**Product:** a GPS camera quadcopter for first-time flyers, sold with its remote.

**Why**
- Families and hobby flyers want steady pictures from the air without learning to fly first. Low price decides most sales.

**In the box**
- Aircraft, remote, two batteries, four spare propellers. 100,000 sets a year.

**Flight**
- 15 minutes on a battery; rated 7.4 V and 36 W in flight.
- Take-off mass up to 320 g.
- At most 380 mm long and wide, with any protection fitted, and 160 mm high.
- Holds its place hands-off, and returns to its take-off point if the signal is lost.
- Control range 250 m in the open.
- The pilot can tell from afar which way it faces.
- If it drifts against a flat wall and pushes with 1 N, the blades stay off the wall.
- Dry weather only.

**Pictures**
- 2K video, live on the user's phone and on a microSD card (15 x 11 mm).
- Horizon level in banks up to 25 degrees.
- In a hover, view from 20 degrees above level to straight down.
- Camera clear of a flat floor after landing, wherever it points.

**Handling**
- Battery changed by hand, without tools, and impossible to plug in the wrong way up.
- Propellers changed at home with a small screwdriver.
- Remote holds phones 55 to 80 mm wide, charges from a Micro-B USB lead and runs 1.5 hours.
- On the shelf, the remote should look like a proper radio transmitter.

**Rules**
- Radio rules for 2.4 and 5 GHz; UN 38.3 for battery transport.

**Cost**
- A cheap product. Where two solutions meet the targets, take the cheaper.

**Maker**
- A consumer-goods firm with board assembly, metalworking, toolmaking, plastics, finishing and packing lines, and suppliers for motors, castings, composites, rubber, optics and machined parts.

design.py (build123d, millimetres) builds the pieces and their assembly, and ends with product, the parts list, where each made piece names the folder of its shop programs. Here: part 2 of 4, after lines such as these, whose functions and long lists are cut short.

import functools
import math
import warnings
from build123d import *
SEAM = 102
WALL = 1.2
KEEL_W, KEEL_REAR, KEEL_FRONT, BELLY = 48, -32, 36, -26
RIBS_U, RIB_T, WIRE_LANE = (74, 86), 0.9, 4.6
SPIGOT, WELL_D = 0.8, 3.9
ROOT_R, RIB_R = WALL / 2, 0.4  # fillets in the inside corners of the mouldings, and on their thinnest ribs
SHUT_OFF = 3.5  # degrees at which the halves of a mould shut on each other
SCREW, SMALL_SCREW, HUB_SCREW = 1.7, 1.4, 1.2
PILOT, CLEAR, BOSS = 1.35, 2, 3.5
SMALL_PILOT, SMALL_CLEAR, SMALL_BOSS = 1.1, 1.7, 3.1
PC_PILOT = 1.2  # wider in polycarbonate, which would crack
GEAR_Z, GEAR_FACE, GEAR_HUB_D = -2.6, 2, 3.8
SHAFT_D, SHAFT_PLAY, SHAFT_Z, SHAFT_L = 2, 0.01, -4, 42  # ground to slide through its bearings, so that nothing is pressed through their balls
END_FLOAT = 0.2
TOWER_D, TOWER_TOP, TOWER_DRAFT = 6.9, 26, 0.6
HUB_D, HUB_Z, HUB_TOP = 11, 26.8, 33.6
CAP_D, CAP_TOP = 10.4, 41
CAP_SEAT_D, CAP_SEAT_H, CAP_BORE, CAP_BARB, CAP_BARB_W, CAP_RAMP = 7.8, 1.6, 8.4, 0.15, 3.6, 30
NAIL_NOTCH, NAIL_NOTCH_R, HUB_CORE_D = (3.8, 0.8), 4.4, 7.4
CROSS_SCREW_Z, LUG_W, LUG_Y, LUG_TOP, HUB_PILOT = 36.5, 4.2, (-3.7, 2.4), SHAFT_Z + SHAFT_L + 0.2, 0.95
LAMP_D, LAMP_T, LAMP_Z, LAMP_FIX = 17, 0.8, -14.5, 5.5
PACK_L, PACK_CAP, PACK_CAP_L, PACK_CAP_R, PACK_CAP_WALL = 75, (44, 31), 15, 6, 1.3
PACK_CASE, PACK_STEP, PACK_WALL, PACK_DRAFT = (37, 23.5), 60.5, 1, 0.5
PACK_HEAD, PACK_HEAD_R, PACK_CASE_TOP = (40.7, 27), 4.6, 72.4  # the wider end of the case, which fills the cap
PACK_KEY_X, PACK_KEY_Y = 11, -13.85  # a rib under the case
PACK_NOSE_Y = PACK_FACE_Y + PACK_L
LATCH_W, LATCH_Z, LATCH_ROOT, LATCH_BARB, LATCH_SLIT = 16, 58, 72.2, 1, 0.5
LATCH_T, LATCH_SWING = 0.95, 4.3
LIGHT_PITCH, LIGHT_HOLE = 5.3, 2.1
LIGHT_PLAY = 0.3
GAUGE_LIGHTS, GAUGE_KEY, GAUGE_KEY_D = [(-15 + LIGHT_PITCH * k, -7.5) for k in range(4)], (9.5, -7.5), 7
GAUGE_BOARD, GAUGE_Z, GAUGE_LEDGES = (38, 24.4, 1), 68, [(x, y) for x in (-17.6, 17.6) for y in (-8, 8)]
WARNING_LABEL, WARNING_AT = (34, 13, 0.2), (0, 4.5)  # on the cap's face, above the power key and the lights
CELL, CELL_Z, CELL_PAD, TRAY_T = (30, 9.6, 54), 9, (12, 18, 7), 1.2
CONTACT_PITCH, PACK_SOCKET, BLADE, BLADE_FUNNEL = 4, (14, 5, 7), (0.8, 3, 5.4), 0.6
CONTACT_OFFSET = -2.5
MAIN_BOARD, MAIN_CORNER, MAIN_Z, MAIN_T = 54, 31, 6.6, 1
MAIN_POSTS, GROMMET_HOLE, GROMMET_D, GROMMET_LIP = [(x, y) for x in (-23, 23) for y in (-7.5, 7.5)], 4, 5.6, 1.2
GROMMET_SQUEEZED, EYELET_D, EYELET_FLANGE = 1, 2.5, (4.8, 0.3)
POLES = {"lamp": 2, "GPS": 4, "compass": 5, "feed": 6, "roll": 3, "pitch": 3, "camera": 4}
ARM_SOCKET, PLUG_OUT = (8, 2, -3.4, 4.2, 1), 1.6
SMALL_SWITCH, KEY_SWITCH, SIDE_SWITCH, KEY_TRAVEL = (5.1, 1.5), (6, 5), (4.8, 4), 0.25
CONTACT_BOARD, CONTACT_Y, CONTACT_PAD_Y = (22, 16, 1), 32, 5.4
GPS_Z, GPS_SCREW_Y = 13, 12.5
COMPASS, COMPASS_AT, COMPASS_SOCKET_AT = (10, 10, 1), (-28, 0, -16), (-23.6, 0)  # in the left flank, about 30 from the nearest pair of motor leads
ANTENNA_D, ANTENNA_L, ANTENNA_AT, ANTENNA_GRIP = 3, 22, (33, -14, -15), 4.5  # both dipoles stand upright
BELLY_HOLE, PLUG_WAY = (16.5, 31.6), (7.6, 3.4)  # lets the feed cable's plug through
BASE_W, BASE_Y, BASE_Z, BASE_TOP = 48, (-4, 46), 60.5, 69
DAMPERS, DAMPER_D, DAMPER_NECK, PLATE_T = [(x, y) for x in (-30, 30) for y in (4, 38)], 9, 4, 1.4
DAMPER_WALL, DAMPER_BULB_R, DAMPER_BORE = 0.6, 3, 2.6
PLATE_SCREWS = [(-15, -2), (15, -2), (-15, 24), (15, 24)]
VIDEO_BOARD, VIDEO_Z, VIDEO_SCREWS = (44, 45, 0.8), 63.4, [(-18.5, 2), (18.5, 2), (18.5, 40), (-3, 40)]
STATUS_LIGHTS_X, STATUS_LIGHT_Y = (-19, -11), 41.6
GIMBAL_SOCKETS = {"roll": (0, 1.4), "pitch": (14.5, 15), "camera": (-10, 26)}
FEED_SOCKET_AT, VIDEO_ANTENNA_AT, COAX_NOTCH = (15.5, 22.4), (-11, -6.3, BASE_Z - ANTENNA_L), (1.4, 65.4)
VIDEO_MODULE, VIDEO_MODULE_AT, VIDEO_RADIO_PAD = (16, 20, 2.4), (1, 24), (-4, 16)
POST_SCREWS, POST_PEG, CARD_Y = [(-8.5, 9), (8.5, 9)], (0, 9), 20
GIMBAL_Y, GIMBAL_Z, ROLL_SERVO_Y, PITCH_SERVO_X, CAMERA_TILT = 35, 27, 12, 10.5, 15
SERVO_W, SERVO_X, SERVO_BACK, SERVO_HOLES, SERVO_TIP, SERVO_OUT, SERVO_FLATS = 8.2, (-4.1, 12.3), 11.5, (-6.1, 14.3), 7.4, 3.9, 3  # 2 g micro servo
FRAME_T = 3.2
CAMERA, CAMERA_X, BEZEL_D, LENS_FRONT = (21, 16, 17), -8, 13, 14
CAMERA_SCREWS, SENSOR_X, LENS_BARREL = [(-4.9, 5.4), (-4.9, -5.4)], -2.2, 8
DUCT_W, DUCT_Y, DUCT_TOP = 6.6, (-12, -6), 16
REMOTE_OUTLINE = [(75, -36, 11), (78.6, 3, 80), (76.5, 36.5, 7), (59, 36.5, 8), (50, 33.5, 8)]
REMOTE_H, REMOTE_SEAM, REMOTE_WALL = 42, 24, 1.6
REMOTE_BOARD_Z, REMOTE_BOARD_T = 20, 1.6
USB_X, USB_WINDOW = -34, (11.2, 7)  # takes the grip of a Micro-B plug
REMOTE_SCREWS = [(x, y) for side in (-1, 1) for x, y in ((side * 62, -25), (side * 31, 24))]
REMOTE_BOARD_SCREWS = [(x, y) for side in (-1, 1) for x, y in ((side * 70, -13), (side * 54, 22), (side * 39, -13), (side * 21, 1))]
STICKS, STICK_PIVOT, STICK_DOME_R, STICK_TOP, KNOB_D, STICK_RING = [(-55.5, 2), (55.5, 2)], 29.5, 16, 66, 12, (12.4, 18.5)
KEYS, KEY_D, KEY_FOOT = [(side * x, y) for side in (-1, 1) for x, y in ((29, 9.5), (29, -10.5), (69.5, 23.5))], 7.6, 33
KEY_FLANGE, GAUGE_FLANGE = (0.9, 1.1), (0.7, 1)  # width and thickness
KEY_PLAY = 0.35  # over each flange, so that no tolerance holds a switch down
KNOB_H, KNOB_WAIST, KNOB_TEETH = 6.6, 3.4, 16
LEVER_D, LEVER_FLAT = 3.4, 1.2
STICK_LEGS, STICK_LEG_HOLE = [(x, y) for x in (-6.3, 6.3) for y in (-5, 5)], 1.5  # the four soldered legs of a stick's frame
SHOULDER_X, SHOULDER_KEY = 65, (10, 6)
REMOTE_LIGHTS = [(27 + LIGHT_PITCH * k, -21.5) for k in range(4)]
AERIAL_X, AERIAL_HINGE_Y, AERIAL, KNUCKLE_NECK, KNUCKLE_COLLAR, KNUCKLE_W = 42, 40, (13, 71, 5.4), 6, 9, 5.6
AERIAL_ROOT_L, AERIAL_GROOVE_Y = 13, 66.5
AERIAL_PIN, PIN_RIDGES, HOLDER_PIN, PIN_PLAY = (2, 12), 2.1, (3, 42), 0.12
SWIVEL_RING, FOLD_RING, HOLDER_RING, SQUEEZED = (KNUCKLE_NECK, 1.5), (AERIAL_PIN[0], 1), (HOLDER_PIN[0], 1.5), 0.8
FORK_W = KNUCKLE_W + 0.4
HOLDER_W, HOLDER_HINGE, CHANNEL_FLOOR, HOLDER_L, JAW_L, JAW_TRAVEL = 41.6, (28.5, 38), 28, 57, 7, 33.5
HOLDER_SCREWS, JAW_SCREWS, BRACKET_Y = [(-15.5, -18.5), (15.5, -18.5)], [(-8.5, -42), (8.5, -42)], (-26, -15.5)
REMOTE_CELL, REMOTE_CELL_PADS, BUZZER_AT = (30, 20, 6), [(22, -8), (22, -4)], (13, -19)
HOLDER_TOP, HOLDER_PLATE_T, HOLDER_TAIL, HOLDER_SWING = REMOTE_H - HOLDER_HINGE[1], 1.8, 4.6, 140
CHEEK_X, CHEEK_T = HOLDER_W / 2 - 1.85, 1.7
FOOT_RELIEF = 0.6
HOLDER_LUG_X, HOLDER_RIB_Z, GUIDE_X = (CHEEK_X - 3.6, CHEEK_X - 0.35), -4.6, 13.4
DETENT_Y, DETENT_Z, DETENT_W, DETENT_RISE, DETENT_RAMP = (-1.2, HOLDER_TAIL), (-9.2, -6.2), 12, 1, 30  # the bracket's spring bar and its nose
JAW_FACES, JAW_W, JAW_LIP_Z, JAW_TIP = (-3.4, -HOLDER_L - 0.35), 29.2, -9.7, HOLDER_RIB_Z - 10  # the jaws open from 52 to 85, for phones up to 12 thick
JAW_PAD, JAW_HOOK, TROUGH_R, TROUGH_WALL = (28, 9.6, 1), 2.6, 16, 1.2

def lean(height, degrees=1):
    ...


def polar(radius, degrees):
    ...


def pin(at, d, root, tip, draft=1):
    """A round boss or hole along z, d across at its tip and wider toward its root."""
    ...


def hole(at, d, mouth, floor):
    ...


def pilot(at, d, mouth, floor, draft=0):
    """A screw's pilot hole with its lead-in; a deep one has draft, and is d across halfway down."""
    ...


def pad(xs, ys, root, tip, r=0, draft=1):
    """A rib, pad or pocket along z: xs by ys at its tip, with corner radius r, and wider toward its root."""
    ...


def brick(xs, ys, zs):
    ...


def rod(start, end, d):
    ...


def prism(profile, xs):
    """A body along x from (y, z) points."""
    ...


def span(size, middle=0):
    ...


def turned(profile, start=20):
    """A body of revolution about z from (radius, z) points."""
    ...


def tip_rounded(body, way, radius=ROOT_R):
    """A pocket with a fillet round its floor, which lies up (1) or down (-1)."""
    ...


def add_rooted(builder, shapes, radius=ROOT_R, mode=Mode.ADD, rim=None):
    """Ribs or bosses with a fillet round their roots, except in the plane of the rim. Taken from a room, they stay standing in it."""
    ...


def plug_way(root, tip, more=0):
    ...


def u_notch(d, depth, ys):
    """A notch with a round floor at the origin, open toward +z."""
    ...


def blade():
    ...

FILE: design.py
def make_propeller_ccw():
    foot, seat, seat_top = TOWER_TOP + END_FLOAT / 2, CAP_SEAT_D / 2, HUB_TOP + CAP_SEAT_H
    with BuildPart() as propeller:
        add(pin((0, 0), HUB_D - 0.2, HUB_Z, HUB_TOP, 0.8))
        add([blade(), Rot(0, 0, 180) * blade()])
        # The cap's seat with two barbs, and the lug of the cross screw, whose longer side balances the screw's head
        add(turned([(0, HUB_TOP), (seat, HUB_TOP), (seat, seat_top - 0.1), (seat - 0.1, seat_top), (0, seat_top)]))
        barb = turned([(0, HUB_TOP + 0.45), (seat, HUB_TOP + 0.45), (seat + CAP_BARB, HUB_TOP + 0.45 + lean(CAP_BARB, 90 - CAP_RAMP)), (seat + CAP_BARB, HUB_TOP + 0.95), (seat - 0.1, seat_top), (0, seat_top)])
        add(barb & brick(span(CAP_BARB_W), span(HUB_D), (HUB_TOP, seat_top)))
        crown = turned([(0, seat_top), (-LUG_Y[0], seat_top), (-LUG_Y[0] - 0.05, LUG_TOP - 1), (-LUG_Y[0] - 0.7, LUG_TOP), (0, LUG_TOP)])
        add(crown & pad(span(LUG_W), span(HUB_D), seat_top, LUG_TOP) & brick(span(HUB_D), (-HUB_D, LUG_Y[1]), (seat_top, LUG_TOP)))
        # A notch for a fingernail under the cap's rim, at each barb
        add([brick(span(NAIL_NOTCH[0]), (side * NAIL_NOTCH_R, side * HUB_D), (HUB_TOP - NAIL_NOTCH[1], HUB_TOP)) for side in (1, -1)], mode=Mode.SUBTRACT)
        # The hub is cored from below, round a boss that stands on the upper bearing
        add(pin((0, 0), HUB_CORE_D, HUB_Z - 0.1, HUB_TOP - 0.9), mode=Mode.SUBTRACT)
        add(pin((0, 0), GEAR_HUB_D, HUB_TOP, foot, 1.5))
        add(pilot((0, 0), SHAFT_D + 0.06, foot, LUG_TOP + 1), mode=Mode.SUBTRACT)
        add([rod((0, 0, CROSS_SCREW_Z), (0, 4, CROSS_SCREW_Z), HUB_SCREW + 0.1), rod((0, 0, CROSS_SCREW_Z), (0, -4, CROSS_SCREW_Z), HUB_PILOT)], mode=Mode.SUBTRACT)
    return propeller.part


def make_propeller_cw():
    with BuildPart() as propeller:
        add(make_propeller_ccw())
        mirror(about=Plane.YZ, mode=Mode.REPLACE)
    return propeller.part


def make_hub_cap():
    """Its bead snaps under the hub's two barbs with 12 to 20 N, and comes off by a pinch or a fingernail"""
    height, r, bead, bore = CAP_TOP - HUB_TOP, CAP_D / 2, CAP_SEAT_D / 2, CAP_BORE / 2
    with BuildPart() as cap:
        with BuildSketch(Plane.XZ):
            with BuildLine():
                Polyline((0, height), (0, height - 1.1))
                RadiusArc((0, height - 1.1), (bore, height - 1.1 - bore), bore)
                Polyline((bore, height - 1.1 - bore), (bore, 0.45 + lean(bore - bead, 90 - CAP_RAMP)), (bead, 0.45), (bead, 0.3), (bead + lean(0.3, CAP_RAMP), 0), (r + 0.05, 0), (r, height - r))
                RadiusArc((r, height - r), (0, height), -r)
            make_face()
        revolve(axis=Axis.Z)
    return cap.part


# Boards, plugs and small bought parts


def make_screw(d, length, head=1.9):
    """Pan-head tapping screw with a cross recess."""
    r, high = head * d / 2, 0.83 * d
    with BuildPart() as screw:
        add(turned([(0, -length), (0.1 * d, -length), (d / 2, 0.8 * d - length), (d / 2, 0), (r, 0), (r, 0.55 * high), (0.65 * d, high), (0, high)]))
        add([Rot(0, 0, angle) * pad(span(0.45 * d), span(0.2 * d), high + 0.1, 0.35 * high, draft=0) for angle in (0, 90)], mode=Mode.SUBTRACT)
        add([Rot(0, 0, angle) * pad(span(1.05 * d), span(0.2 * d), high + 0.1, 0.65 * high, draft=0) for angle in (0, 90)], mode=Mode.SUBTRACT)
    return screw.part


def board(outline, thickness, holes):
    with BuildPart() as bare:
        extrude(outline, thickness, dir=(0, 0, 1))
        if holes:
            add([hole(at, d, -1, thickness + 1) for at, d in holes], mode=Mode.SUBTRACT)
    return bare.part


def plate_outline(points, radius):
    with BuildSketch() as outline:
        Polygon(*points, align=None)
        fillet(outline.vertices(), radius)
    return outline.sketch.face()


def corners(xs, ys):
    return [(xs[0], ys[0]), (xs[1], ys[0]), (xs[1], ys[1]), (xs[0], ys[1])]


def make_main_board():
    half, cut = MAIN_BOARD / 2, MAIN_CORNER * math.sqrt(2) - MAIN_BOARD / 2
    points = [(half, -cut), (half, cut), (cut, half), (-cut, half), (-half, cut), (-half, -cut), (-cut, -half), (-11, -half), (-9, 2.4 - half), (9, 2.4 - half), (11, -half), (cut, -half)]
    return board(plate_outline(points, 1), MAIN_T, [(at, GROMMET_HOLE) for at in MAIN_POSTS])


def make_lamp_board():
    return board(Face(Wire.make_circle(LAMP_D / 2)), LAMP_T, [((-LAMP_FIX, 0), CLEAR), ((LAMP_FIX, 0), 1.7)])


def make_contact_board():
    return board(plate_outline(corners(span(CONTACT_BOARD[0]), span(CONTACT_BOARD[1])), 0.6), CONTACT_BOARD[2], [])


def make_grommet():
    r, neck, top = GROMMET_D / 2, GROMMET_HOLE / 2, MAIN_T + GROMMET_LIP
    with BuildPart() as grommet:
        add(turned([(EYELET_D / 2, -GROMMET_LIP), (r - 0.4, -GROMMET_LIP), (r, -0.6), (r, 0), (neck, 0), (neck, MAIN_T), (r, MAIN_T), (r, MAIN_T + 0.6), (r - 0.4, top), (EYELET_D / 2, top)]))
    return grommet.part


def make_eyelet():
    """The board's screw clamps this sleeve, which sets the grommet's squeeze."""
    flange, thick = EYELET_FLANGE
    with BuildPart() as eyelet:
        add([hole((0, 0), flange, -GROMMET_SQUEEZED - thick, -GROMMET_SQUEEZED), hole((0, 0), EYELET_D, -GROMMET_SQUEEZED, MAIN_T + GROMMET_SQUEEZED)])
        add(hole((0, 0), SCREW + 0.15, -3, 3), mode=Mode.SUBTRACT)
    return eyelet.part


def make_socket(width, height, back, mouth, wall):
    """A shrouded, keyed socket that lies on its board with its mouth toward +x."""
    with BuildPart() as socket:
        add(brick((back, mouth), span(width), (0, height)))
        add([brick((back + 1.2, mouth), span(width - 2 * wall), (0.5, height - 0.5)), brick((back + 2, mouth), span(width / 4), (1, height))], mode=Mode.SUBTRACT)
    return socket.part


def make_plug(width, height, back, mouth, wall):
    with BuildPart() as plug:
        add([brick((back + 1.2, mouth + 0.1), span(width - 2 * wall + 0.04), (0.48, height - 0.48)), brick((back + 2.2, mouth + 0.1), span(width / 4 - 0.2), (1, height - 0.1))])
        add(brick((mouth + 0.1, mouth + PLUG_OUT), span(width - wall), (0.5, height - 0.5)))
    return plug.part


def make_gps_module():
    with BuildPart() as module:
        add(board(plate_outline(corners(span(20), span(2 * GPS_SCREW_Y + 5)), 2), 1, [((0, side * GPS_SCREW_Y), SMALL_CLEAR) for side in (1, -1)]))
        add([pad(span(18), span(18), 1, 5, 2, 0), brick(span(12), span(14), (-1.6, 0)), brick((4.5, 9.5), (-14, -10), (-1.6, 0))])
    return module.part


def make_compass():
    """It stands on its lower edge, with its chip and its lead toward -x."""
    wide, high, thick = COMPASS
    with BuildPart() as compass:
        add([brick(span(thick), span(wide), (0, high)), brick((-thick / 2 - 0.9, 0), span(3), span(3, high / 2))])
    return compass.part


def make_antenna():
    with BuildPart() as antenna:
        add(hole((0, 0), ANTENNA_D, 0, ANTENNA_L))
        chamfer(antenna.edges().filter_by(GeomType.CIRCLE), 0.4)
    return antenna.part


def make_switch(size, height):
    with BuildPart() as switch:
        add(brick(span(size), span(size), (0, 0.7 * height)))
        add([hole((0, 0), 0.55 * size + 0.06, 0.4 * height, height), hole((0, 0), 0.7 * size + 0.06, 0.35 * height - KEY_TRAVEL, 0.55 * height)], mode=Mode.SUBTRACT)
    return switch.part


def make_plunger(size, height):
    with BuildPart() as plunger:
        add([hole((0, 0), 0.55 * size, 0.4 * height, height), hole((0, 0), 0.7 * size, 0.35 * height, 0.55 * height)])
    return plunger.part


# Battery


def case_body(inset=0):
    """The case's outside, or with an inset the room in it: a long body and a wider head."""
    less, step = 2 * lean(PACK_STEP, PACK_DRAFT) + 2 * inset, PACK_STEP + inset
    body = pad(span(PACK_CASE[0] - less), span(PACK_CASE[1] - less), step, 1.1 * inset, 3 - inset, PACK_DRAFT)
    less = 2 * lean(PACK_CASE_TOP - step, PACK_DRAFT) + 2 * inset
    return body + pad(span(PACK_HEAD[0] - less), span(PACK_HEAD[1] - less), PACK_CASE_TOP + inset, step, PACK_HEAD_R - inset, PACK_DRAFT)


def make_battery_case():
    """Its rim is welded to the cap all round, which shuts the cells and the gauge board in."""
    wide, high = PACK_CASE
    with BuildPart() as case:
        add(case_body())
        fillet(case.faces().filter_by(Axis.Z).sort_by(Axis.Z)[1].inner_wires()[0].edges(), PACK_WALL / 2)
        chamfer(case.edges().group_by(Axis.Z)[0], 0.6)
        # A rib off the middle keys the battery in its bay
        add(pad(span(RIB_T, PACK_KEY_X), (PACK_KEY_Y + lean(PACK_CASE_TOP, PACK_DRAFT), -high / 2 + 1.2), PACK_CASE_TOP, 0, draft=PACK_DRAFT))
        fillet([edge for edge in case.edges(Select.NEW) if edge.length > PACK_STEP / 2], RIB_R)
        with BuildPart(mode=Mode.SUBTRACT) as room:
            add(case_body(PACK_WALL))
            fillet([edge for floor in room.faces().filter_by(Axis.Z).sort_by(Axis.Z)[:2] for edge in floor.outer_wire().edges()], PACK_WALL / 2)
            # Two ribs carry the cell tray, and four ledges the gauge board
            add_rooted(room, [pad(span(wide - 2.4), span(RIB_T, y), PACK_WALL, CELL_Z - TRAY_T, draft=0.5) for y in (-7, 7)], RIB_R, Mode.SUBTRACT)
            add([pad((x + math.copysign(0.1, x), math.copysign(PACK_HEAD[0] / 2 - 0.6, x)), span(RIB_T, y), PACK_STEP + 0.5, GAUGE_Z, draft=0.5) for x, y in GAUGE_LEDGES], mode=Mode.SUBTRACT)
            fillet([edge for edge in room.edges(Select.NEW) if edge.length > 4], RIB_R - 0.1)
        window = span(PACK_SOCKET[0] + 0.1), span(PACK_SOCKET[1] + 0.1, CONTACT_OFFSET)
        add([brick(*window, (-1, 2)), pad(*window, PACK_WALL + 0.2, PACK_WALL - 0.3, draft=40)], mode=Mode.SUBTRACT)
    return case.part


def make_cell_tray():
    """A floor under the whole end of both cells; a pocket below it carries the socket and backs it against the blades"""
    wide, high, deep = PACK_SOCKET
    with BuildPart() as tray:
        add(pad(span(CELL[0]), span(2 * CELL[1] + 0.6), CELL_Z, CELL_Z - TRAY_T, 2))
        add(pad(span(wide + 2), span(high + 2, CONTACT_OFFSET), CELL_Z - TRAY_T, deep - 1))
        add(pad(span(wide + 0.1), span(high + 0.1, CONTACT_OFFSET), deep - 1.1, deep, draft=10), mode=Mode.SUBTRACT)
    return tray.part


def make_battery_cap():
    (wide, high), rim, wall = PACK_CAP, PACK_L - PACK_CAP_L, PACK_CAP_WALL
    less = 2 * lean(PACK_CAP_L)
    board_top = GAUGE_Z + GAUGE_BOARD[2]
    with BuildPart() as cap:
        add(pad(span(wide - less), span(high - less), rim, PACK_L, PACK_CAP_R))
        fillet(cap.edges().group_by(Axis.Z)[-1], 2.6)
        offset(amount=-wall, openings=cap.faces().sort_by(Axis.Z)[0])
        # A thinned tongue with a barb above and below, and the ribbed grips that press them in
        y, inner = high / 2, high / 2 - LATCH_T
        with BuildSketch(Plane.YZ):
            Polygon((y - 3, rim), (inner, rim), (inner - lean(LATCH_ROOT - rim), LATCH_ROOT - 0.4), (y - wall - 0.3, LATCH_ROOT), (y - 3, LATCH_ROOT), align=None)
            mirror(about=Plane.YZ)
        extrude(amount=(LATCH_W + LATCH_SLIT) / 2, both=True, mode=Mode.SUBTRACT)
        with BuildSketch(Plane.YZ):
            Polygon((inner, rim + 0.5), (inner, rim), (inner + 0.06, LATCH_Z - 3.6), (y - 0.1, LATCH_Z - 3.6), (y + LATCH_BARB, LATCH_Z - 0.6), (y + LATCH_BARB, LATCH_Z), (y, LATCH_Z), (y, rim), (y - 0.2, rim + 0.5), align=None)
            mirror(about=Plane.YZ)
        extrude(amount=LATCH_W / 2, both=True)
        for side in (1, -1):
            with BuildSketch(Plane.XZ.offset(-side * (high / 2 - 0.6))):
                for k in range(3):
                    z = rim + 4.4 + 2.3 * k
                    SlotArc(Edge.make_three_point_arc((-6.2, z + 0.5), (0, z), (6.2, z + 0.5)), 1.1)
            extrude(amount=-side * 0.95)
        # Fine slits set each tongue off from the wall, so that it can spring
        add([brick(span(LATCH_SLIT, side * (LATCH_W + LATCH_SLIT) / 2), span(high + 2), (rim - 1, LATCH_ROOT)) for side in (1, -1)], mode=Mode.SUBTRACT)
        # A land all round for the weld, ribs that centre the case under it, and fingers that keep the gauge board on its ledges
        add(pad(span(wide - 2), span(high - 2), PACK_L - 1.2, PACK_CASE_TOP, PACK_CAP_R - 1) - pad(span(PACK_HEAD[0] - 2.7), span(PACK_HEAD[1] - 2.7), PACK_CASE_TOP - 1, PACK_L, 3.3))
        add([pad(span(RIB_T, x), (side * (PACK_HEAD[1] / 2 + 0.4), side * (high / 2 - 1)), PACK_CASE_TOP, GAUGE_Z, draft=4) for x in (-14, 14) for side in (1, -1)])
        add([pad((x, math.copysign(GAUGE_BOARD[0] / 2, x)), span(RIB_T, y), PACK_L - 1.2, board_top) for x, y in GAUGE_LEDGES])
        add([hole(GAUGE_KEY, GAUGE_KEY_D + 0.4, PACK_L - 2, PACK_L + 1), *(hole(at, LIGHT_HOLE, PACK_L - 2, PACK_L + 1) for at in GAUGE_LIGHTS)], mode=Mode.SUBTRACT)
        add([pin(at, 2, PACK_L + 0.1, PACK_L - 0.4, 45) for at in GAUGE_LIGHTS], mode=Mode.SUBTRACT)
    return cap.part


def make_gauge_board():
    return board(plate_outline(corners(span(GAUGE_BOARD[0]), span(GAUGE_BOARD[1])), 3.5), GAUGE_BOARD[2], [])


def make_gauge_key():
    r, under = GAUGE_KEY_D / 2, PACK_L - PACK_CAP_WALL
    foot, rim, low = GAUGE_Z + GAUGE_BOARD[2] + SMALL_SWITCH[1], r + GAUGE_FLANGE[0], under - KEY_PLAY - GAUGE_FLANGE[1]
    with BuildPart() as key:
        add(turned([(0, foot), (1.1, foot), (1.15, under), (r - 1.1, under), (r - 1.05, low), (rim, low), (rim, under - KEY_PLAY), (r, under - KEY_PLAY), (r - 0.02, PACK_L - 0.2), (r - 0.3, PACK_L + 0.1), (r - 1, PACK_L + 0.1), (r - 1.4, PACK_L - 0.1), (0, PACK_L - 0.1)]))
    return key.part


def light_guide(reach, wall):
    """Four light pipes on a bar that lies under the wall, which is at z = 0. Their play takes up the scatter of the pitch in both mouldings."""
    places = [(LIGHT_PITCH * k, 0) for k in range(4)]
    with BuildPart() as guide:
        add(pad((-1.8, 3 * LIGHT_PITCH + 1.8), span(3.4), 0, -1.1, 1))
        add([*(pin(at, LIGHT_HOLE - LIGHT_PLAY, 0, wall - 0.15) for at in places), *(pin(at, 1.8, -1, -reach, 0.7) for at in places)])
    return guide.part


def make_gauge_guide():
    return light_guide(PACK_L - PACK_CAP_WALL - GAUGE_Z - GAUGE_BOARD[2] - 1.4, PACK_CAP_WALL)


def make_remote_guide():
    return light_guide(REMOTE_H - REMOTE_WALL - REMOTE_BOARD_Z - REMOTE_BOARD_T - 3, REMOTE_WALL)


def make_cell(size):
    with BuildPart() as cell:
        add(pad(span(size[0]), span(size[1]), 0, size[2], 2, 0))
        chamfer([*cell.edges().group_by(Axis.Z)[0], *cell.edges().group_by(Axis.Z)[-1]], 0.6)
    return cell.part


def sheet_pad(long, wide, thick):
    with BuildPart() as blank:
        with BuildSketch():
            RectangleRounded(long, wide, 1)
        extrude(amount=thick)
    return blank.part


def make_cell_pad():
    """Foam, squeezed from 7 to 5 between the cells and the gauge board"""
    return sheet_pad(*CELL_PAD)


def make_warning_label():
    """It warns of the open blades where the aircraft is switched on"""
    return sheet_pad(*WARNING_LABEL)


def make_jaw_pad():
    """Its tip hooks over the phone's edge, and wedges the phone down on the ribs"""
    long, wide, thick = JAW_PAD
    with BuildPart() as rubber:
        add(prism([(-wide / 2, 0), (0.1 - wide / 2, JAW_HOOK), (0.9 - wide / 2, JAW_HOOK), (3.6 - wide / 2, thick), (wide / 2 - 0.05, thick), (wide / 2, 0)], span(long)))
    return rubber.part


def make_pack_socket():
    wide, high, deep = PACK_SOCKET
    with BuildPart() as socket:
        add([brick(span(wide), span(high), (0, deep)), brick(span(wide + 2), span(high + 2), (PACK_WALL + 0.1, PACK_WALL + 1.1))])
        slots = [(span(BLADE[0] + 0.2, k * CONTACT_PITCH), span(BLADE[1] + 0.3)) for k in (-1, 0, 1)]
        add([cut for slot in slots for cut in (brick(*slot, (0, 5.5)), pad(*slot, 0, 1.2, draft=math.degrees(math.atan2(BLADE_FUNNEL, 1.2))))], mode=Mode.SUBTRACT)
    return socket.part


def make_blade_header():
    """Three blades with tapered tips."""
    thick, wide, long = BLADE
    base = CONTACT_Y - PACK_NOSE_Y - 0.5
    with BuildPart() as header:
        add(brick(span(PACK_SOCKET[0]), span(PACK_SOCKET[1]), (0, base)))
        for k in (-1, 0, 1):
            add(brick(span(thick, k * CONTACT_PITCH), span(wide), (0, base + long)))
            chamfer(header.edges(Select.LAST).group_by(Axis.Z)[-1], 0.3)
    return header.part


# Camera base and gimbal


def damper_ears(inner, z):
    return [pad(sorted((math.copysign(inner, x), x + math.copysign(DAMPER_D / 2, x))), span(DAMPER_D, y), z, z + PLATE_T, DAMPER_D / 2 - 0.3, 0) for x, y in DAMPERS]


def make_damper_plate():
    z = SEAM + BELLY - PLATE_T
    with BuildPart() as plate:
        add([pad(span(BASE_W - 2), (-6, 42.5), z, z + PLATE_T, 4, 0), *damper_ears(14, z)])
        add([pad(span(19), (1, 34), z - 1, z + 2, 4, 0), plug_way(z - 1, z + 2, 0.6)], mode=Mode.SUBTRACT)
        add([*(hole(at, DAMPER_NECK + 0.1, z - 1, z + 2) for at in DAMPERS), *(hole(at, CLEAR, z - 1, z + 2) for at in PLATE_SCREWS)], mode=Mode.SUBTRACT)
    return plate.part


def damper_bulb(inset, neck):
    """Where the bulb's arc, inset from its outside, leaves a neck of this radius: its lower end, its widest point and its upper end."""
    middle, centre = (SEAM + BELLY - BASE_Z) / 2, DAMPER_D / 2 - DAMPER_BULB_R
    half = math.sqrt((DAMPER_BULB_R - inset) ** 2 - (neck - centre) ** 2)
    return (neck, middle - half), (DAMPER_D / 2 - inset, middle), (neck, middle + half)


def make_damper():
    """A thin bulb of 35 Shore A silicone, 0.25 N/mm: four tune the camera unit to about 30 Hz, a third of the rotors' 90 Hz in a hover."""
    top, neck, bore = SEAM + BELLY - BASE_Z, DAMPER_NECK / 2, DAMPER_BORE / 2
    outer, inner = damper_bulb(0, neck), damper_bulb(DAMPER_WALL, bore + 0.3)
    with BuildPart() as damper:
        with BuildSketch(Plane.XZ):
            with BuildLine():
                Polyline(outer[0], (neck, PLATE_T + 1.6), (neck + 0.9, PLATE_T + 0.8), (neck + 0.9, PLATE_T), (neck, PLATE_T), (neck, 0), (neck + 0.7, 0), (neck + 0.7, -0.5), (1.3, -2.8), (1, -5.5), (0, -5.5),
                         (0, PLATE_T + 0.6), (bore, PLATE_T + 0.6), (bore, inner[0][1] - 0.3), inner[0])
                ThreePointArc(*inner)
                Polyline(inner[2], (bore, inner[2][1] + 0.3), (bore, top + 1.6), (neck - 0.1, top + 1.6), (neck + 0.7, top + 0.5), (neck + 0.7, top), (neck, top), (neck, top - PLATE_T),
                         (neck + 0.9, top - PLATE_T), (neck + 0.9, top - PLATE_T - 0.8), (neck, top - PLATE_T - 1.6), outer[2])
                ThreePointArc(*outer)
            make_face()
        revolve(axis=Axis.Z)
    return damper.part


def status_notches():
    return [Pos(x, 0, VIDEO_Z + VIDEO_BOARD[2] + 1.9) * u_notch(3.3, 5, (BASE_Y[1] - 2, BASE_Y[1] + 1)) for x in STATUS_LIGHTS_X]

def make_camera_base():
    floor, middle = BASE_Z + WALL, sum(BASE_Y) / 2
    with BuildPart() as base:
        add(pad(span(BASE_W), BASE_Y, BASE_Z, BASE_TOP, 4))
        add_rooted(base, damper_ears(14, BASE_Z), rim=BASE_Z)
        add(tip_rounded(pad(span(BASE_W - 2 * WALL - 0.3), span(BASE_Y[1] - BASE_Y[0] - 2 * WALL - 0.3, middle), BASE_TOP + 0.1, floor, 2.8), -1), mode=Mode.SUBTRACT)
        # Posts for the video board, bosses for the gimbal, windows for its plugs and for the memory card
        add_rooted(base, [*(pin(at, 4, floor - 0.1, VIDEO_Z) for at in VIDEO_SCREWS), *(pin(at, BOSS, floor - 0.1, VIDEO_Z + 1.2) for at in POST_SCREWS)])
        add([*(hole(at, CLEAR, BASE_Z - 1, VIDEO_Z + 1) for at in VIDEO_SCREWS), *(cut for at in POST_SCREWS for cut in pilot(at, PILOT, BASE_Z, VIDEO_Z + 2))], mode=Mode.SUBTRACT)
        add([*(hole(at, DAMPER_NECK + 0.1, BASE_Z - 1, BASE_Z + 2) for at in DAMPERS), hole(POST_PEG, 2.1, BASE_Z - 1, floor + 1)], mode=Mode.SUBTRACT)
        add([brick(span(POLES[name] + 3.4, x), span(4, y), (BASE_Z - 1, floor + 1)) for name, (x, y) in GIMBAL_SOCKETS.items()], mode=Mode.SUBTRACT)
        add([*status_notches(), pad((-BASE_W, -BASE_W / 2 + 2), span(12.4, CARD_Y), BASE_TOP + 1, VIDEO_Z + VIDEO_BOARD[2], draft=2)], mode=Mode.SUBTRACT)
        # The Wi-Fi dipole hangs behind the board's edge and below it, in a slit socket; its coax goes in through a notch
        x, y, _ = VIDEO_ANTENNA_AT
        add([pin((x, y), ANTENNA_D + 2.2, BASE_Z, BASE_Z - ANTENNA_GRIP), pin((x, y), ANTENNA_D + 2.3, BASE_Z, floor)])
        add(pilot((x, y), ANTENNA_D + 0.1, BASE_Z - ANTENNA_GRIP, BASE_Z, 0.6), mode=Mode.SUBTRACT)
        add([pad(span(COAX_NOTCH[0], x), (y - 4, y + 0.7), z, BASE_Z) for z in (floor + 1, BASE_Z - ANTENNA_GRIP - 1)], mode=Mode.SUBTRACT)
        add(pad(span(COAX_NOTCH[0], x), span(4, BASE_Y[0]), BASE_TOP + 1, COAX_NOTCH[1], draft=2), mode=Mode.SUBTRACT)
    return base.part


def make_base_lid():
    middle, board_top = sum(BASE_Y) / 2, VIDEO_Z + VIDEO_BOARD[2]
    with BuildPart() as lid:
        add(pad(span(BASE_W), BASE_Y, BASE_TOP, BASE_TOP + WALL, 4, 0))
        chamfer(lid.edges().group_by(Axis.Z)[-1], 0.4)
        # A lip and screw bosses
        add(pad(span(BASE_W - 2 * WALL - 0.4), span(BASE_Y[1] - BASE_Y[0] - 2 * WALL - 0.4, middle), BASE_TOP, BASE_TOP - 0.8, 2.7, 5) - pad(span(BASE_W - 4 * WALL - 0.2), span(BASE_Y[1] - BASE_Y[0] - 4 * WALL - 0.2, middle), BASE_TOP - 1, BASE_TOP + 1, 1.8, 0))
        add([pin(at, BOSS, BASE_TOP, board_top) for at in VIDEO_SCREWS])
        add([cut for at in VIDEO_SCREWS for cut in pilot(at, PILOT, board_top, BASE_TOP + 0.2)], mode=Mode.SUBTRACT)
        with BuildSketch(Plane.XY.offset(BASE_TOP)):
            with Locations((FEED_SOCKET_AT[0], BELLY_HOLE[1] - 2.6)):
                RectangleRounded(10, 9, 1.5)
            with Locations((-5, 17)), GridLocations(3.6, 1, 5, 1):
                SlotOverall(14, 1.6, rotation=90)
        extrude(amount=WALL, mode=Mode.SUBTRACT)
    return lid.part


def make_video_board():
    outline = plate_outline(corners(span(VIDEO_BOARD[0]), span(VIDEO_BOARD[1], sum(BASE_Y) / 2)), 2.5)
    return board(outline, VIDEO_BOARD[2], [*((at, CLEAR) for at in VIDEO_SCREWS), *((at, BOSS + 0.5) for at in POST_SCREWS)])


def make_video_module():
    """A castellated board with a shield can, and a coax socket behind it"""
    wide, long, high = VIDEO_MODULE
    with BuildPart() as module:
        add([brick(span(wide), span(long), (0, 0.8)), brick(span(wide - 2), (4 - long / 2, long / 2 - 0.6), (0.8, high))])
        add(hole([a - b for a, b in zip(VIDEO_RADIO_PAD, VIDEO_MODULE_AT)], 2, 0.8, 2))
    return module.part


def make_status_light():
    with BuildPart() as light:
        add([brick(span(3.8), (-1.5, 1), (0, 3.6)), rod((0, 0, 1.9), (0, 4.6, 1.9), 3)])
        fillet(light.edges().sort_by(Axis.Y)[-1], 1.3)
    return light.part


def make_servo_case():
    with BuildPart() as case:
        add([pad(SERVO_X, span(SERVO_W), -SERVO_BACK, 3, 0.8, 0), pad((SERVO_HOLES[0] - 1.7, SERVO_HOLES[1] + 1.7), span(SERVO_W - 1), -1, 0, 1.5, 0), hole((0, 0), 7, 0, 4.2)])
        add([*(hole((x, 0), SMALL_CLEAR - 0.1, -2, 1) for x in SERVO_HOLES), hole((0, 0), SERVO_OUT + 0.06, 0, 5), hole((0, 0), 5.6, 0, 2)], mode=Mode.SUBTRACT)
    return case.part


def two_flats(play, root, tip):
    """The end of a servo's output shaft."""
    return hole((0, 0), SERVO_OUT + play, root, tip) & brick(span(SERVO_FLATS + play), span(6), (root, tip))


def make_servo_output():
    with BuildPart() as output:
        add([hole((0, 0), 5.4, 0.05, 1.95), hole((0, 0), SERVO_OUT, 1, 4.4), two_flats(0, 4.4, SERVO_TIP)])
        add(hole((0, 0), SMALL_PILOT, SERVO_TIP, 2.5), mode=Mode.SUBTRACT)
    return output.part


def servo_frame_cuts():
    window = pad(span(SERVO_X[1] - SERVO_X[0] + 0.2, sum(SERVO_X) / 2), span(SERVO_W + 0.2), -0.1, FRAME_T + 0.1, 0.7)
    return [window, *(cut for x in SERVO_HOLES for cut in pilot((x, 0), PC_PILOT, 0, FRAME_T + 1))]


def servo_frame(length=SERVO_HOLES[1] + 2):
    return pad((SERVO_HOLES[0] - 2, length), span(SERVO_W + 2.8), 0, FRAME_T, 1.5)


def make_gimbal_post():
    """In the roll servo's frame: x points up, z forward."""
    top, back, half = BASE_Z - GIMBAL_Z, -7.4, SERVO_W / 2 + 1.45
    with BuildPart() as post:
        add([servo_frame(top - 0.5), pad((top - PLATE_T, top), span(23), 0, FRAME_T, draft=0)])
        with BuildPart() as gussets:
            add(pad((top - PLATE_T + 0.1, top), span(22.8), 0, back, draft=0.7))
            add([pad((0, top - 0.5), span(1.1, side * (half - 0.67)), 0, back, draft=0.7) for side in (1, -1)])
            fillet([edge for edge in gussets.edges(Select.NEW) if edge.length > -back], ROOT_R)
            with BuildSketch(Plane.XZ):
                Polygon((2, 0), (SERVO_HOLES[1], back), (top, back), (top, 0), align=None)
            extrude(amount=15, both=True, mode=Mode.INTERSECT)
        add([*servo_frame_cuts(), tip_rounded(pad((SERVO_HOLES[1] + 2, top - PLATE_T - 0.1), span(SERVO_W), -0.1, FRAME_T - 1.4, 1), 1)], mode=Mode.SUBTRACT)
        add([rod((top - 3, x, y - ROLL_SERVO_Y), (top + 1, x, y - ROLL_SERVO_Y), CLEAR) for x, y in POST_SCREWS], mode=Mode.SUBTRACT)
        add(Plane((top, POST_PEG[0], POST_PEG[1] - ROLL_SERVO_Y), z_dir=(1, 0, 0)) * turned([(0, 0), (1, 0), (1, 1), (0.7, 1.3), (0, 1.3)]))
    return post.part


def make_gimbal_link():
    """In the pitch servo's frame: x points down, y back, z toward the camera."""
    near, far = (GIMBAL_Y - ROLL_SERVO_Y - SERVO_TIP - 1.4, GIMBAL_Y - ROLL_SERVO_Y - 4.5)
    hub = Plane((0, far, PITCH_SERVO_X), x_dir=(1, 0, 0), z_dir=(0, -1, 0))
    with BuildPart() as link:
        with BuildSketch(Plane.XZ.offset(-far - 1)):
            Polygon((-3.5, 0), (3.5, 0), (3.2, PITCH_SERVO_X), (-3.2, PITCH_SERVO_X), align=None)
            with Locations((0, PITCH_SERVO_X)):
                Circle(3.2)
        extrude(amount=far - near + 2)
        add(pad(span(8), (near + 0.04, far - 0.04), 0, PITCH_SERVO_X + 4, draft=0.6), mode=Mode.INTERSECT)
        add([servo_frame(), pad(span(7), (5, far), 0, FRAME_T)])
        add([*servo_frame_cuts(), pad(span(4.2), (near + 1.3, far - 1.3), -0.1, PITCH_SERVO_X - 3.4)], mode=Mode.SUBTRACT)
        add([hub * cut for cut in (two_flats(0.06, -0.5, SERVO_TIP - 4.5), hole((0, 0), SMALL_CLEAR, 0, 6))], mode=Mode.SUBTRACT)
    return link.part


def camera_half(side):
    """Half of the camera's case, with x forward, y up and z along the pitch axis."""
    wide, deep, high = CAMERA
    wall, reach = side * (wide / 2 - WALL), side * wide / 2
    with BuildPart() as half:
        add(pad(span(deep - 0.4), span(high - 0.4), 0, reach, 3))
        fillet(half.edges().group_by(Axis.Z)[-1 if side > 0 else 0], 1.6)
        add(pad(DUCT_Y, (-4.4, DUCT_TOP), 0, side * DUCT_W / 2, 1.2))
        add(pad(span(deep - 0.4 - 2 * WALL), span(high - 0.4 - 2 * WALL), -side * 0.1, wall, 1.8), mode=Mode.SUBTRACT)
        add([pad((DUCT_Y[0] + 1.1, DUCT_Y[0] + 4.1), (-3.2, DUCT_TOP + 1), -side * 0.1, side * (DUCT_W / 2 - 1.1)), pad((DUCT_Y[0] + 2, -5), (-3.2, 2.6), -side * 0.1, side * (DUCT_W / 2 - 1.1))], mode=Mode.SUBTRACT)
        add(rod((5, 0, 0), (deep, 0, 0), LENS_BARREL + 0.1), mode=Mode.SUBTRACT)
        # Screw bosses, and a forked rib that holds the sensor's board
        add([pin(at, SMALL_BOSS + 0.6 + 0.9 * (side < 0), wall, 0, 0.5) for at in CAMERA_SCREWS])
        add(pad((SENSOR_X - 1.3, SENSOR_X + 2.1), span(1.2), wall, side * 5.9))
        add(brick((SENSOR_X - 0.05, SENSOR_X + 1.05), span(4), (0, side * 7.05)), mode=Mode.SUBTRACT)
    return half.part


def make_camera_right():
    tip = PITCH_SERVO_X - CAMERA_X - SERVO_TIP
    with BuildPart() as half:
        add(camera_half(1))
        add(pin((0, 0), 6.4, CAMERA[0] / 2 - 0.5, tip + SERVO_TIP - 4.5))
        add([two_flats(0.06, tip, tip + 4), hole((0, 0), SMALL_CLEAR, CAMERA[0] / 2 - 2, tip + 1), hole((0, 0), 3, 5, CAMERA[0] / 2 - WALL)], mode=Mode.SUBTRACT)
        add([cut for at in CAMERA_SCREWS for cut in pilot(at, SMALL_PILOT, 0, 7)], mode=Mode.SUBTRACT)
    return half.part


def make_camera_left():
    with BuildPart() as half:
        add(camera_half(-1))
        add([cut for at in CAMERA_SCREWS for cut in (hole(at, SMALL_CLEAR, 1, -3), pin(at, 2.85, -CAMERA[0], -2, 0.5))], mode=Mode.SUBTRACT)
    return half.part


def make_camera_module():
    with BuildPart() as module:
        add([brick(span(14), span(12), (SENSOR_X, SENSOR_X + 1)), brick(span(10), span(10), (SENSOR_X + 1, 4)), hole((0, 0), LENS_BARREL, 0, LENS_FRONT - 1)])
        add(Pos(0, 0, LENS_FRONT - 1) * turned([(1.8, -0.6), (3.2, 0), (0, 0), (0, -0.2)]), mode=Mode.SUBTRACT)
    return module.part


def make_bezel():
    r, bore, length = BEZEL_D / 2, LENS_BARREL / 2 + 0.03, LENS_FRONT - CAMERA[1] / 2 - 0.05
    with BuildPart() as bezel:
        add(turned([(bore + 0.1, length - 3.2), (bore + 0.9, length - 3), (r - 1.2, length - 3), (r - 1.1, 0), (r, 0), (r - 0.1, length - 0.8), (r - 0.9, length), (bore + 0.9, length), (bore, length - 0.9), (bore, length - 3)]))
    return bezel.part


# Remote


def remote_outline(inset):
    with BuildSketch() as outline:
        rows = [*REMOTE_OUTLINE, *((-x, y, r) for x, y, r in REMOTE_OUTLINE[::-1])]
        Polygon(*((x, y) for x, y, _ in rows), align=None)
        for x, y, radius in rows:
            fillet(outline.vertices().sort_by_distance((x, y, 0))[0], radius)
        if inset:
            offset(amount=-inset)
    return outline.sketch.face()


@functools.cache
def remote_half(side, inset=0):
    """The remote's body above (1) or below (-1) its seam."""
    height = (REMOTE_H - REMOTE_SEAM if side > 0 else REMOTE_SEAM) - inset
    ends = [Pos(0, 0, REMOTE_SEAM + side * z) * remote_outline(inset + lean(z)).outer_wire() for z in (0, height)]
    body = Solid.make_loft(ends, ruled=True)
    return body.fillet((3 if side > 0 else 5.5) - inset, body.edges().group_by(Axis.Z)[-1 if side > 0 else 0])


def seam_window(x, wide, ys, zs):
    """A window's lower and upper part. Its sides lean away from the seam, so that the moulds shut on them at an angle"""
    deepest = max(abs(z - REMOTE_SEAM) for z in zs)
    return [pad(span(wide + 2 * lean(deepest - abs(z - REMOTE_SEAM), SHUT_OFF), x), ys, REMOTE_SEAM, z, draft=SHUT_OFF) for z in zs]


def seam_openings():
    """Eyes of the aerials with a lead-in for their rings, and windows of the shoulder keys and the charging socket, half in each shell."""
    inner = REMOTE_OUTLINE[-1][1] - REMOTE_WALL
    eyes = [rod((x, 30, REMOTE_SEAM), (x, 36, REMOTE_SEAM), KNUCKLE_NECK + 0.25) & half for x in (AERIAL_X, -AERIAL_X) for half in seam_window(x, KNUCKLE_COLLAR, (29, 35), span(KNUCKLE_COLLAR, REMOTE_SEAM))]
    lead_ins = [prism([(inner - 0.4, REMOTE_SEAM - 1.6), (inner + 0.4, REMOTE_SEAM), (inner - 0.4, REMOTE_SEAM + 1.6)], span(KNUCKLE_COLLAR + 1, side * AERIAL_X)) for side in (1, -1)]
    keys = [half for side in (1, -1) for half in seam_window(side * SHOULDER_X, SHOULDER_KEY[0] + 0.3, (33, 38), span(SHOULDER_KEY[1] + 0.4, REMOTE_SEAM))]
    return [*eyes, *lead_ins, *keys, *seam_window(USB_X, USB_WINDOW[0], (-38, -33), span(USB_WINDOW[1], REMOTE_BOARD_Z + REMOTE_BOARD_T + 1.2))]


def holder_channel(more=0):
    return tip_rounded(pad(span(HOLDER_W + 0.6 + 2 * more), (-45, 45), REMOTE_H + 2, CHANNEL_FLOOR - more, draft=0.6), -1, REMOTE_WALL / 2 + more)


def jaw_troughs(more=0):
    """Troughs in the channel's floor, in which the two jaws lie when the holder is shut"""
    floor, xs = CHANNEL_FLOOR - HOLDER_HINGE[1], span(JAW_W + 0.8 + 2 * more)
    far = rod((-JAW_W, 0, 0), (JAW_W, 0, 0), 2 * (TROUGH_R + more)) & pad(xs, (-2 * TROUGH_R, JAW_FACES[0] + 2 + more), floor + 0.1, -TROUGH_R - 2)
    near = pad(xs, (JAW_FACES[1] - 3.3 - more, JAW_FACES[1] + JAW_HOOK + 0.4 + more), floor + 0.1, JAW_TIP - 0.3 - more, 0.8 + more)
    return [Pos(0, *HOLDER_HINGE) * trough for trough in (far, tip_rounded(near, -1, ROOT_R + more))]


def detent_relief(more=0):
    """Room for the bracket's spring bar to give"""
    return pad(span(JAW_W + 2 * more), (HOLDER_HINGE[0] - 2, 45), CHANNEL_FLOOR + 0.1, CHANNEL_FLOOR - 0.8 - more)


def stick_ring(at):
    eye, rim = STICK_RING
    return Pos(*at) * turned([(eye, 40.2), (eye + 1.2, 39.4), (rim - 2, REMOTE_H - REMOTE_WALL), (rim, REMOTE_H - REMOTE_WALL), (rim, REMOTE_H), (rim - 0.8, REMOTE_H + 0.7), (rim - 2.2, REMOTE_H + 0.7), (eye, 40.9)])


def make_remote_top():
    hinge_y, _ = HOLDER_HINGE
    floor = CHANNEL_FLOOR - REMOTE_WALL
    with BuildPart() as shell:
        add(remote_half(1))
        with BuildPart(mode=Mode.SUBTRACT) as room:
            add(remote_half(1, REMOTE_WALL))
            add_rooted(room, holder_channel(REMOTE_WALL), REMOTE_WALL / 2, Mode.SUBTRACT)
            add_rooted(room, [pin(at, KEY_D + 2.6, REMOTE_H, KEY_FOOT) for at in KEYS], mode=Mode.SUBTRACT)
            add(detent_relief(REMOTE_WALL), mode=Mode.SUBTRACT)
        add_rooted(shell, [pin(at, 4.4, REMOTE_H - 1, REMOTE_SEAM - SPIGOT, 0.7) for at in REMOTE_SCREWS])
        add([cut for at in REMOTE_SCREWS for cut in pilot(at, 1.7, REMOTE_SEAM - SPIGOT, REMOTE_H - 2, 0.7)], mode=Mode.SUBTRACT)
        add(jaw_troughs(TROUGH_WALL))
        add([holder_channel(), *jaw_troughs(), detent_relief(), *seam_openings(), *(hole(at, 2 * STICK_RING[1] - 3, 38, 45) for at in STICKS)], mode=Mode.SUBTRACT)
        add([stick_ring(at) for at in STICKS])
        add([*(pin(at, KEY_D + 0.4, REMOTE_H + 1, KEY_FOOT - 1, 0.5) for at in KEYS), *(hole(at, LIGHT_HOLE, 39, 43) for at in REMOTE_LIGHTS)], mode=Mode.SUBTRACT)
        add([pin(at, KEY_D + 0.4, REMOTE_H + 0.1, REMOTE_H - 0.6, 45) for at in KEYS], mode=Mode.SUBTRACT)
        # The channel's floor has holes for the bracket's screws and for the buzzer's sound
        add([hole((x, hinge_y + y), CLEAR, floor - 1, CHANNEL_FLOOR + 1) for x, y in HOLDER_SCREWS], mode=Mode.SUBTRACT)
        with BuildSketch(Plane.XY.offset(CHANNEL_FLOOR)):
            with Locations(BUZZER_AT), GridLocations(3.2, 1, 3, 1):
                SlotOverall(7, 1.8, rotation=90)
        extrude(amount=-REMOTE_WALL, mode=Mode.SUBTRACT)
    return shell.part


def remote_wells():
    return [pin(at, 4.9, -1, REMOTE_SEAM - SPIGOT - REMOTE_WALL, 0.6) for at in REMOTE_SCREWS]


def make_remote_bottom():
    with BuildPart() as shell:
        add(remote_half(-1))
        add(remote_half(-1, REMOTE_WALL), mode=Mode.SUBTRACT)
        # Screw wells, posts for the board and a fence for the cell
        add([*(pin(at, 7.4, 1, REMOTE_SEAM, 0.6) for at in REMOTE_SCREWS), *(pin(at, BOSS + 0.3, 1, REMOTE_BOARD_Z, 0.6) for at in REMOTE_BOARD_SCREWS)])
        add(pad(span(REMOTE_CELL[0] + 3), span(REMOTE_CELL[1] + 3), 1, 4.5, 1.7) - pad(span(REMOTE_CELL[0] + 0.5), span(REMOTE_CELL[1] + 0.5), 5, 0, 0.5))
        add([*remote_wells(), *(cut for at in REMOTE_SCREWS for cut in (hole(at, 2.5, 18, 25), pin(at, 4.55, REMOTE_SEAM + 0.1, REMOTE_SEAM - SPIGOT, 10)))], mode=Mode.SUBTRACT)
        add([*seam_openings(), *(cut for at in REMOTE_BOARD_SCREWS for cut in pilot(at, PILOT, REMOTE_BOARD_Z, REMOTE_BOARD_Z - 9, 0.7))], mode=Mode.SUBTRACT)
    return shell.part


def make_remote_board():
    right = [(52, -28.5), (55, -18), (74.5, -18), (73.8, 32.4), (57, 32.4), (53, 28.5), (39, 28.5), (37, 18.5)]
    tab = [(USB_X - 12, -28.5), (USB_X - 10, -33.8), (USB_X + 10, -33.8), (USB_X + 12, -28.5)]
    outline = plate_outline([*tab, *right, *((-x, y) for x, y in right[::-1])], 1)
    legs = [((x + u, y + v), STICK_LEG_HOLE) for x, y in STICKS for u, v in STICK_LEGS]
    return board(outline, REMOTE_BOARD_T, [*((at, CLEAR) for at in REMOTE_BOARD_SCREWS), *legs])


def make_stick_unit():
    """Frame, potentiometers and return springs of a two-axis stick; its pivot is the origin."""
    foot = REMOTE_BOARD_Z + REMOTE_BOARD_T - STICK_PIVOT
    with BuildPart() as unit:
        add([pad(span(15), span(15), foot, 2.6, 1, 0), brick((7, 10.4), span(9), (foot, 2.6)), brick(span(9), (7, 10.4), (foot, 2.6))])
        add([brick(span(0.5, x), span(1.1, y), (foot - REMOTE_BOARD_T - 1.2, foot)) for x, y in STICK_LEGS])
        Sphere(4.05, mode=Mode.SUBTRACT)
    return unit.part


def make_stick_lever():
    with BuildPart() as lever:
        Sphere(4)
        add(hole((0, 0), LEVER_D, 0, STICK_DOME_R + 4) - brick((LEVER_FLAT, 3), span(5), (STICK_DOME_R - 4, 30)))
    return lever.part


def make_stick_dome():
    """Keyed on the lever's flat; it is wider than the eye of the ring above it, and so stays on."""
    r, skirt, stem_top = STICK_DOME_R, 3.6, STICK_TOP - STICK_PIVOT - 2.6
    with BuildPart() as dome:
        with BuildPart():
            Sphere(r)
            Sphere(r - 1.1, mode=Mode.SUBTRACT)
            split(bisect_by=Plane.XY.offset(skirt))
        add(pin((0, 0), 6.2, r - 4, stem_top - 4, 0.8))
        add(turned([(0, stem_top - 4), (2.5, stem_top - 4), (2.5, stem_top - 3.5 + 2.4), (2.2, stem_top - 0.8), (0, stem_top - 0.8)]))
        # Two crush ribs press the lever against the socket's flat
        ribs = [hole(polar(LEVER_D / 2 + 0.45, angle), 1, r - 3.6, r + 5) for angle in (130, 230)]
        socket = hole((0, 0), LEVER_D + 0.16, r - 5, r + 4) - brick((LEVER_FLAT - 0.04, 3), span(5), (0, 30)) - ribs
        add([socket, pin((0, 0), 2.4, stem_top, r + 5.2)], mode=Mode.SUBTRACT)
    return dome.part


def make_stick_knob():
    top, seat = STICK_TOP - STICK_PIVOT, STICK_TOP - STICK_PIVOT - KNOB_H
    with BuildPart() as knob:
        add(turned([(2.7, seat), (KNOB_D / 2 - 2, seat), (KNOB_D / 2, seat + KNOB_WAIST), (KNOB_D / 2 - 0.06, top), (KNOB_D / 2 - 1.6, top), (KNOB_D / 2 - 2.4, top - 1.6), (0, top - 1.8), (0, seat + 3.3), (2.54, seat + 3.3), (2.54, seat + 0.3)]))
        add([Rot(0, 0, 360 * k / KNOB_TEETH) * pad((KNOB_D / 2 - 2.2, KNOB_D), span(0.6), top + 0.1, top - 0.8, draft=18) for k in range(KNOB_TEETH)], mode=Mode.SUBTRACT)
    return knob.part


def make_key():
    r, top, foot = KEY_D / 2, REMOTE_H + 1, REMOTE_BOARD_Z + REMOTE_BOARD_T + KEY_SWITCH[1]
    rim, under = r + KEY_FLANGE[0], KEY_FOOT - KEY_PLAY - KEY_FLANGE[1]
    with BuildPart() as key:
        add(turned([(0, foot), (0.95, foot), (1.15, top - 1.2), (r - 1.15, top - 1.2), (r - 1, under), (rim, under), (rim, KEY_FOOT - KEY_PLAY), (r, KEY_FOOT - KEY_PLAY), (r - 0.1, top - 0.5), (r - 0.6, top), (0, top)]))
    return key.part


def make_shoulder_key():
    """Its flange lies inside the wall, which begins at z = 0."""
    with BuildPart() as key:
        add([pad(span(SHOULDER_KEY[0] - 0.2), span(SHOULDER_KEY[1] - 0.2), 0, 4.6, 0.8), pad(span(SHOULDER_KEY[0] - 0.08), span(SHOULDER_KEY[1] + 1.8), 0, -1, 0.8)])
        add([pad(sorted((side * 1.2, side * (SHOULDER_KEY[0] / 2 - 1.3))), span(SHOULDER_KEY[1] - 2.6), -1.1, 3.4) for side in (1, -1)], mode=Mode.SUBTRACT)
    return key.part


def ring_seat(ring):
    return ring[0] + 2.25 * ring[1]


def make_ring(bore, cord):
    with BuildPart() as ring:
        Torus((bore + cord) / 2, cord / 2)
    return ring.part


def make_knuckle():
    """Swivels about y in the remote's far wall; the blade's hinge is the origin."""
    wall = REMOTE_OUTLINE[-1][1] - AERIAL_HINGE_Y
    flange, seat = wall - REMOTE_WALL - SQUEEZED * SWIVEL_RING[1], FORK_W / 2 - SQUEEZED * FOLD_RING[1]
    with BuildPart() as knuckle:
        add([rod((0, flange - 1.4, 0), (0, flange, 0), KNUCKLE_COLLAR), rod((0, flange, 0), (0, wall, 0), KNUCKLE_NECK), rod((0, wall, 0), (0, wall + 1.6, 0), KNUCKLE_COLLAR)])
        with BuildSketch(Plane.YZ):
            Circle(AERIAL[2] / 2)
            with Locations(((wall + 1) / 2, 0)):
                Rectangle(-wall - 1, AERIAL[2])
        extrude(amount=KNUCKLE_W / 2, both=True)
        add([rod((-4, 0, 0), (4, 0, 0), AERIAL_PIN[0] + PIN_PLAY), Plane((0, wall - 5, 0), z_dir=(0, 1, 0)) * pin((0, 0), 2.8, 0, 8.2)], mode=Mode.SUBTRACT)
        add([rod((side * seat, 0, 0), (side * 4, 0, 0), ring_seat(FOLD_RING)) for side in (1, -1)], mode=Mode.SUBTRACT)
    return knuckle.part


def make_aerial():
    """The blade carries no wire: the radio's antenna is on the board"""
    wide, long, thick = AERIAL
    with BuildPart() as aerial:
        with BuildSketch(Plane.YZ):
            Circle(thick / 2)
            Polygon((0, -thick / 2), (AERIAL_ROOT_L, -thick / 2), (AERIAL_ROOT_L + 4, -1.5), (long, -1.3), (long, thick / 2), (0, thick / 2), align=None)
        extrude(amount=wide / 2, both=True)
        fillet(aerial.edges().filter_by(Axis.Z).group_by(Axis.Y)[-1], 1.5)
        chamfer([e for e in aerial.edges().group_by(Axis.Z)[-1] if e.center().Y > 1], 0.5)
        add([brick(span(FORK_W), (-4, 4.2), (-4, 4)), rod((-7, 0, 0), (7, 0, 0), AERIAL_PIN[0]), brick(span(14), span(0.8, AERIAL_GROOVE_Y), (thick / 2 - 0.3, 4))], mode=Mode.SUBTRACT)
        add([brick((side * (wide / 2 - 0.4), side * wide), span(0.8, AERIAL_GROOVE_Y), (-4, 4)) for side in (1, -1)], mode=Mode.SUBTRACT)
        add([pad(span(wide - 2.8), ys, -3, thick / 2 - 1.4, 0.6) for ys in ((5.6, 36), (37.2, long - 1.4))], mode=Mode.SUBTRACT)
    return aerial.part


def hook_face():
    """The lower and the upper end of the line on which the heel of the open holder's lug lies."""
    return [polar(math.hypot(y, z), math.degrees(math.atan2(z, y)) - HOLDER_SWING) for y, z in ((HOLDER_TAIL + 0.6, 0.08 - HOLDER_TOP), (2.1, 0.08 - HOLDER_TOP))]


def foot_reliefs():
    """Chamfers along the bracket's foot, which clear the fillets of the channel"""
    edge = Rot(0, 45, 0) * brick(span(FOOT_RELIEF), (BRACKET_Y[0] - 1, HOLDER_TAIL + 1), span(FOOT_RELIEF))
    return [Pos(side * HOLDER_W / 2, 0, CHANNEL_FLOOR - HOLDER_HINGE[1]) * edge for side in (1, -1)]


def hook_flank(side):
    """The room of a hook, whose inner side leans because the mould parts along it."""
    floor = CHANNEL_FLOOR - HOLDER_HINGE[1]
    return pad((side * (HOLDER_LUG_X[0] + 0.4), side * (CHEEK_X + 0.5)), (-12, 0), floor - 1, HOLDER_TOP - HOLDER_PLATE_T, draft=SHUT_OFF)


def make_holder_bracket():
    """The hinge of the phone holder is the x axis. The channel's walls back the cheeks and shut the pin in."""
    floor, half, under = CHANNEL_FLOOR - HOLDER_HINGE[1], HOLDER_W / 2, HOLDER_TOP - HOLDER_PLATE_T
    with BuildPart() as bracket:
        add(pad(span(HOLDER_W), BRACKET_Y, floor, floor + 1.4, draft=0))
        for side in (1, -1):
            cheek = side * CHEEK_X, side * (CHEEK_X + CHEEK_T)
            add([pad(cheek, (-12, HOLDER_TAIL), floor, HOLDER_TOP - 0.1, draft=0.6), pad(cheek, (BRACKET_Y[0] + 0.2, -11), floor, under - 0.4, draft=0.6)])
        add([Plane.YZ * pin((0, 0), 5, side * (half - 0.3), side * (half + 0.35), 45) for side in (1, -1)])
        add([pin(at, BOSS, floor, floor + 4.4) for at in HOLDER_SCREWS])
        # A hook on each cheek: the shut plate lies on it, and the heel of the open plate's lug stops under it
        heel, toe = hook_face()
        hook = [(heel[0] - 2.1, floor), (heel[0] - 0.1, floor), heel, toe, (toe[0], under - 0.03), (heel[0] - 1.9, under - 0.03)]
        add([prism(hook, (0, side * half)) & hook_flank(side) for side in (1, -1)])
        # A spring bar from cheek to cheek. The plate's tail snaps over its nose when open, with about 250 N mm, and the plate's cam when shut, with about 170
        low, high = DETENT_Z
        add(pad(span(2 * CHEEK_X + 1), (DETENT_Y[0], DETENT_Y[1] - 0.05), low, high, draft=0.6))
        add(prism([(DETENT_Y[0] + 0.05, high), (0.15, high + DETENT_RISE), (1.15, high + DETENT_RISE), (1.15 + lean(DETENT_RISE, 90 - DETENT_RAMP), high)], span(DETENT_W)))
        add(foot_reliefs(), mode=Mode.SUBTRACT)
        add([rod((-half - 1, 0, 0), (half + 1, 0, 0), HOLDER_PIN[0] + 0.1), *(cut for at in HOLDER_SCREWS for cut in pilot(at, PILOT, floor, floor + 5))], mode=Mode.SUBTRACT)
    return bracket.part
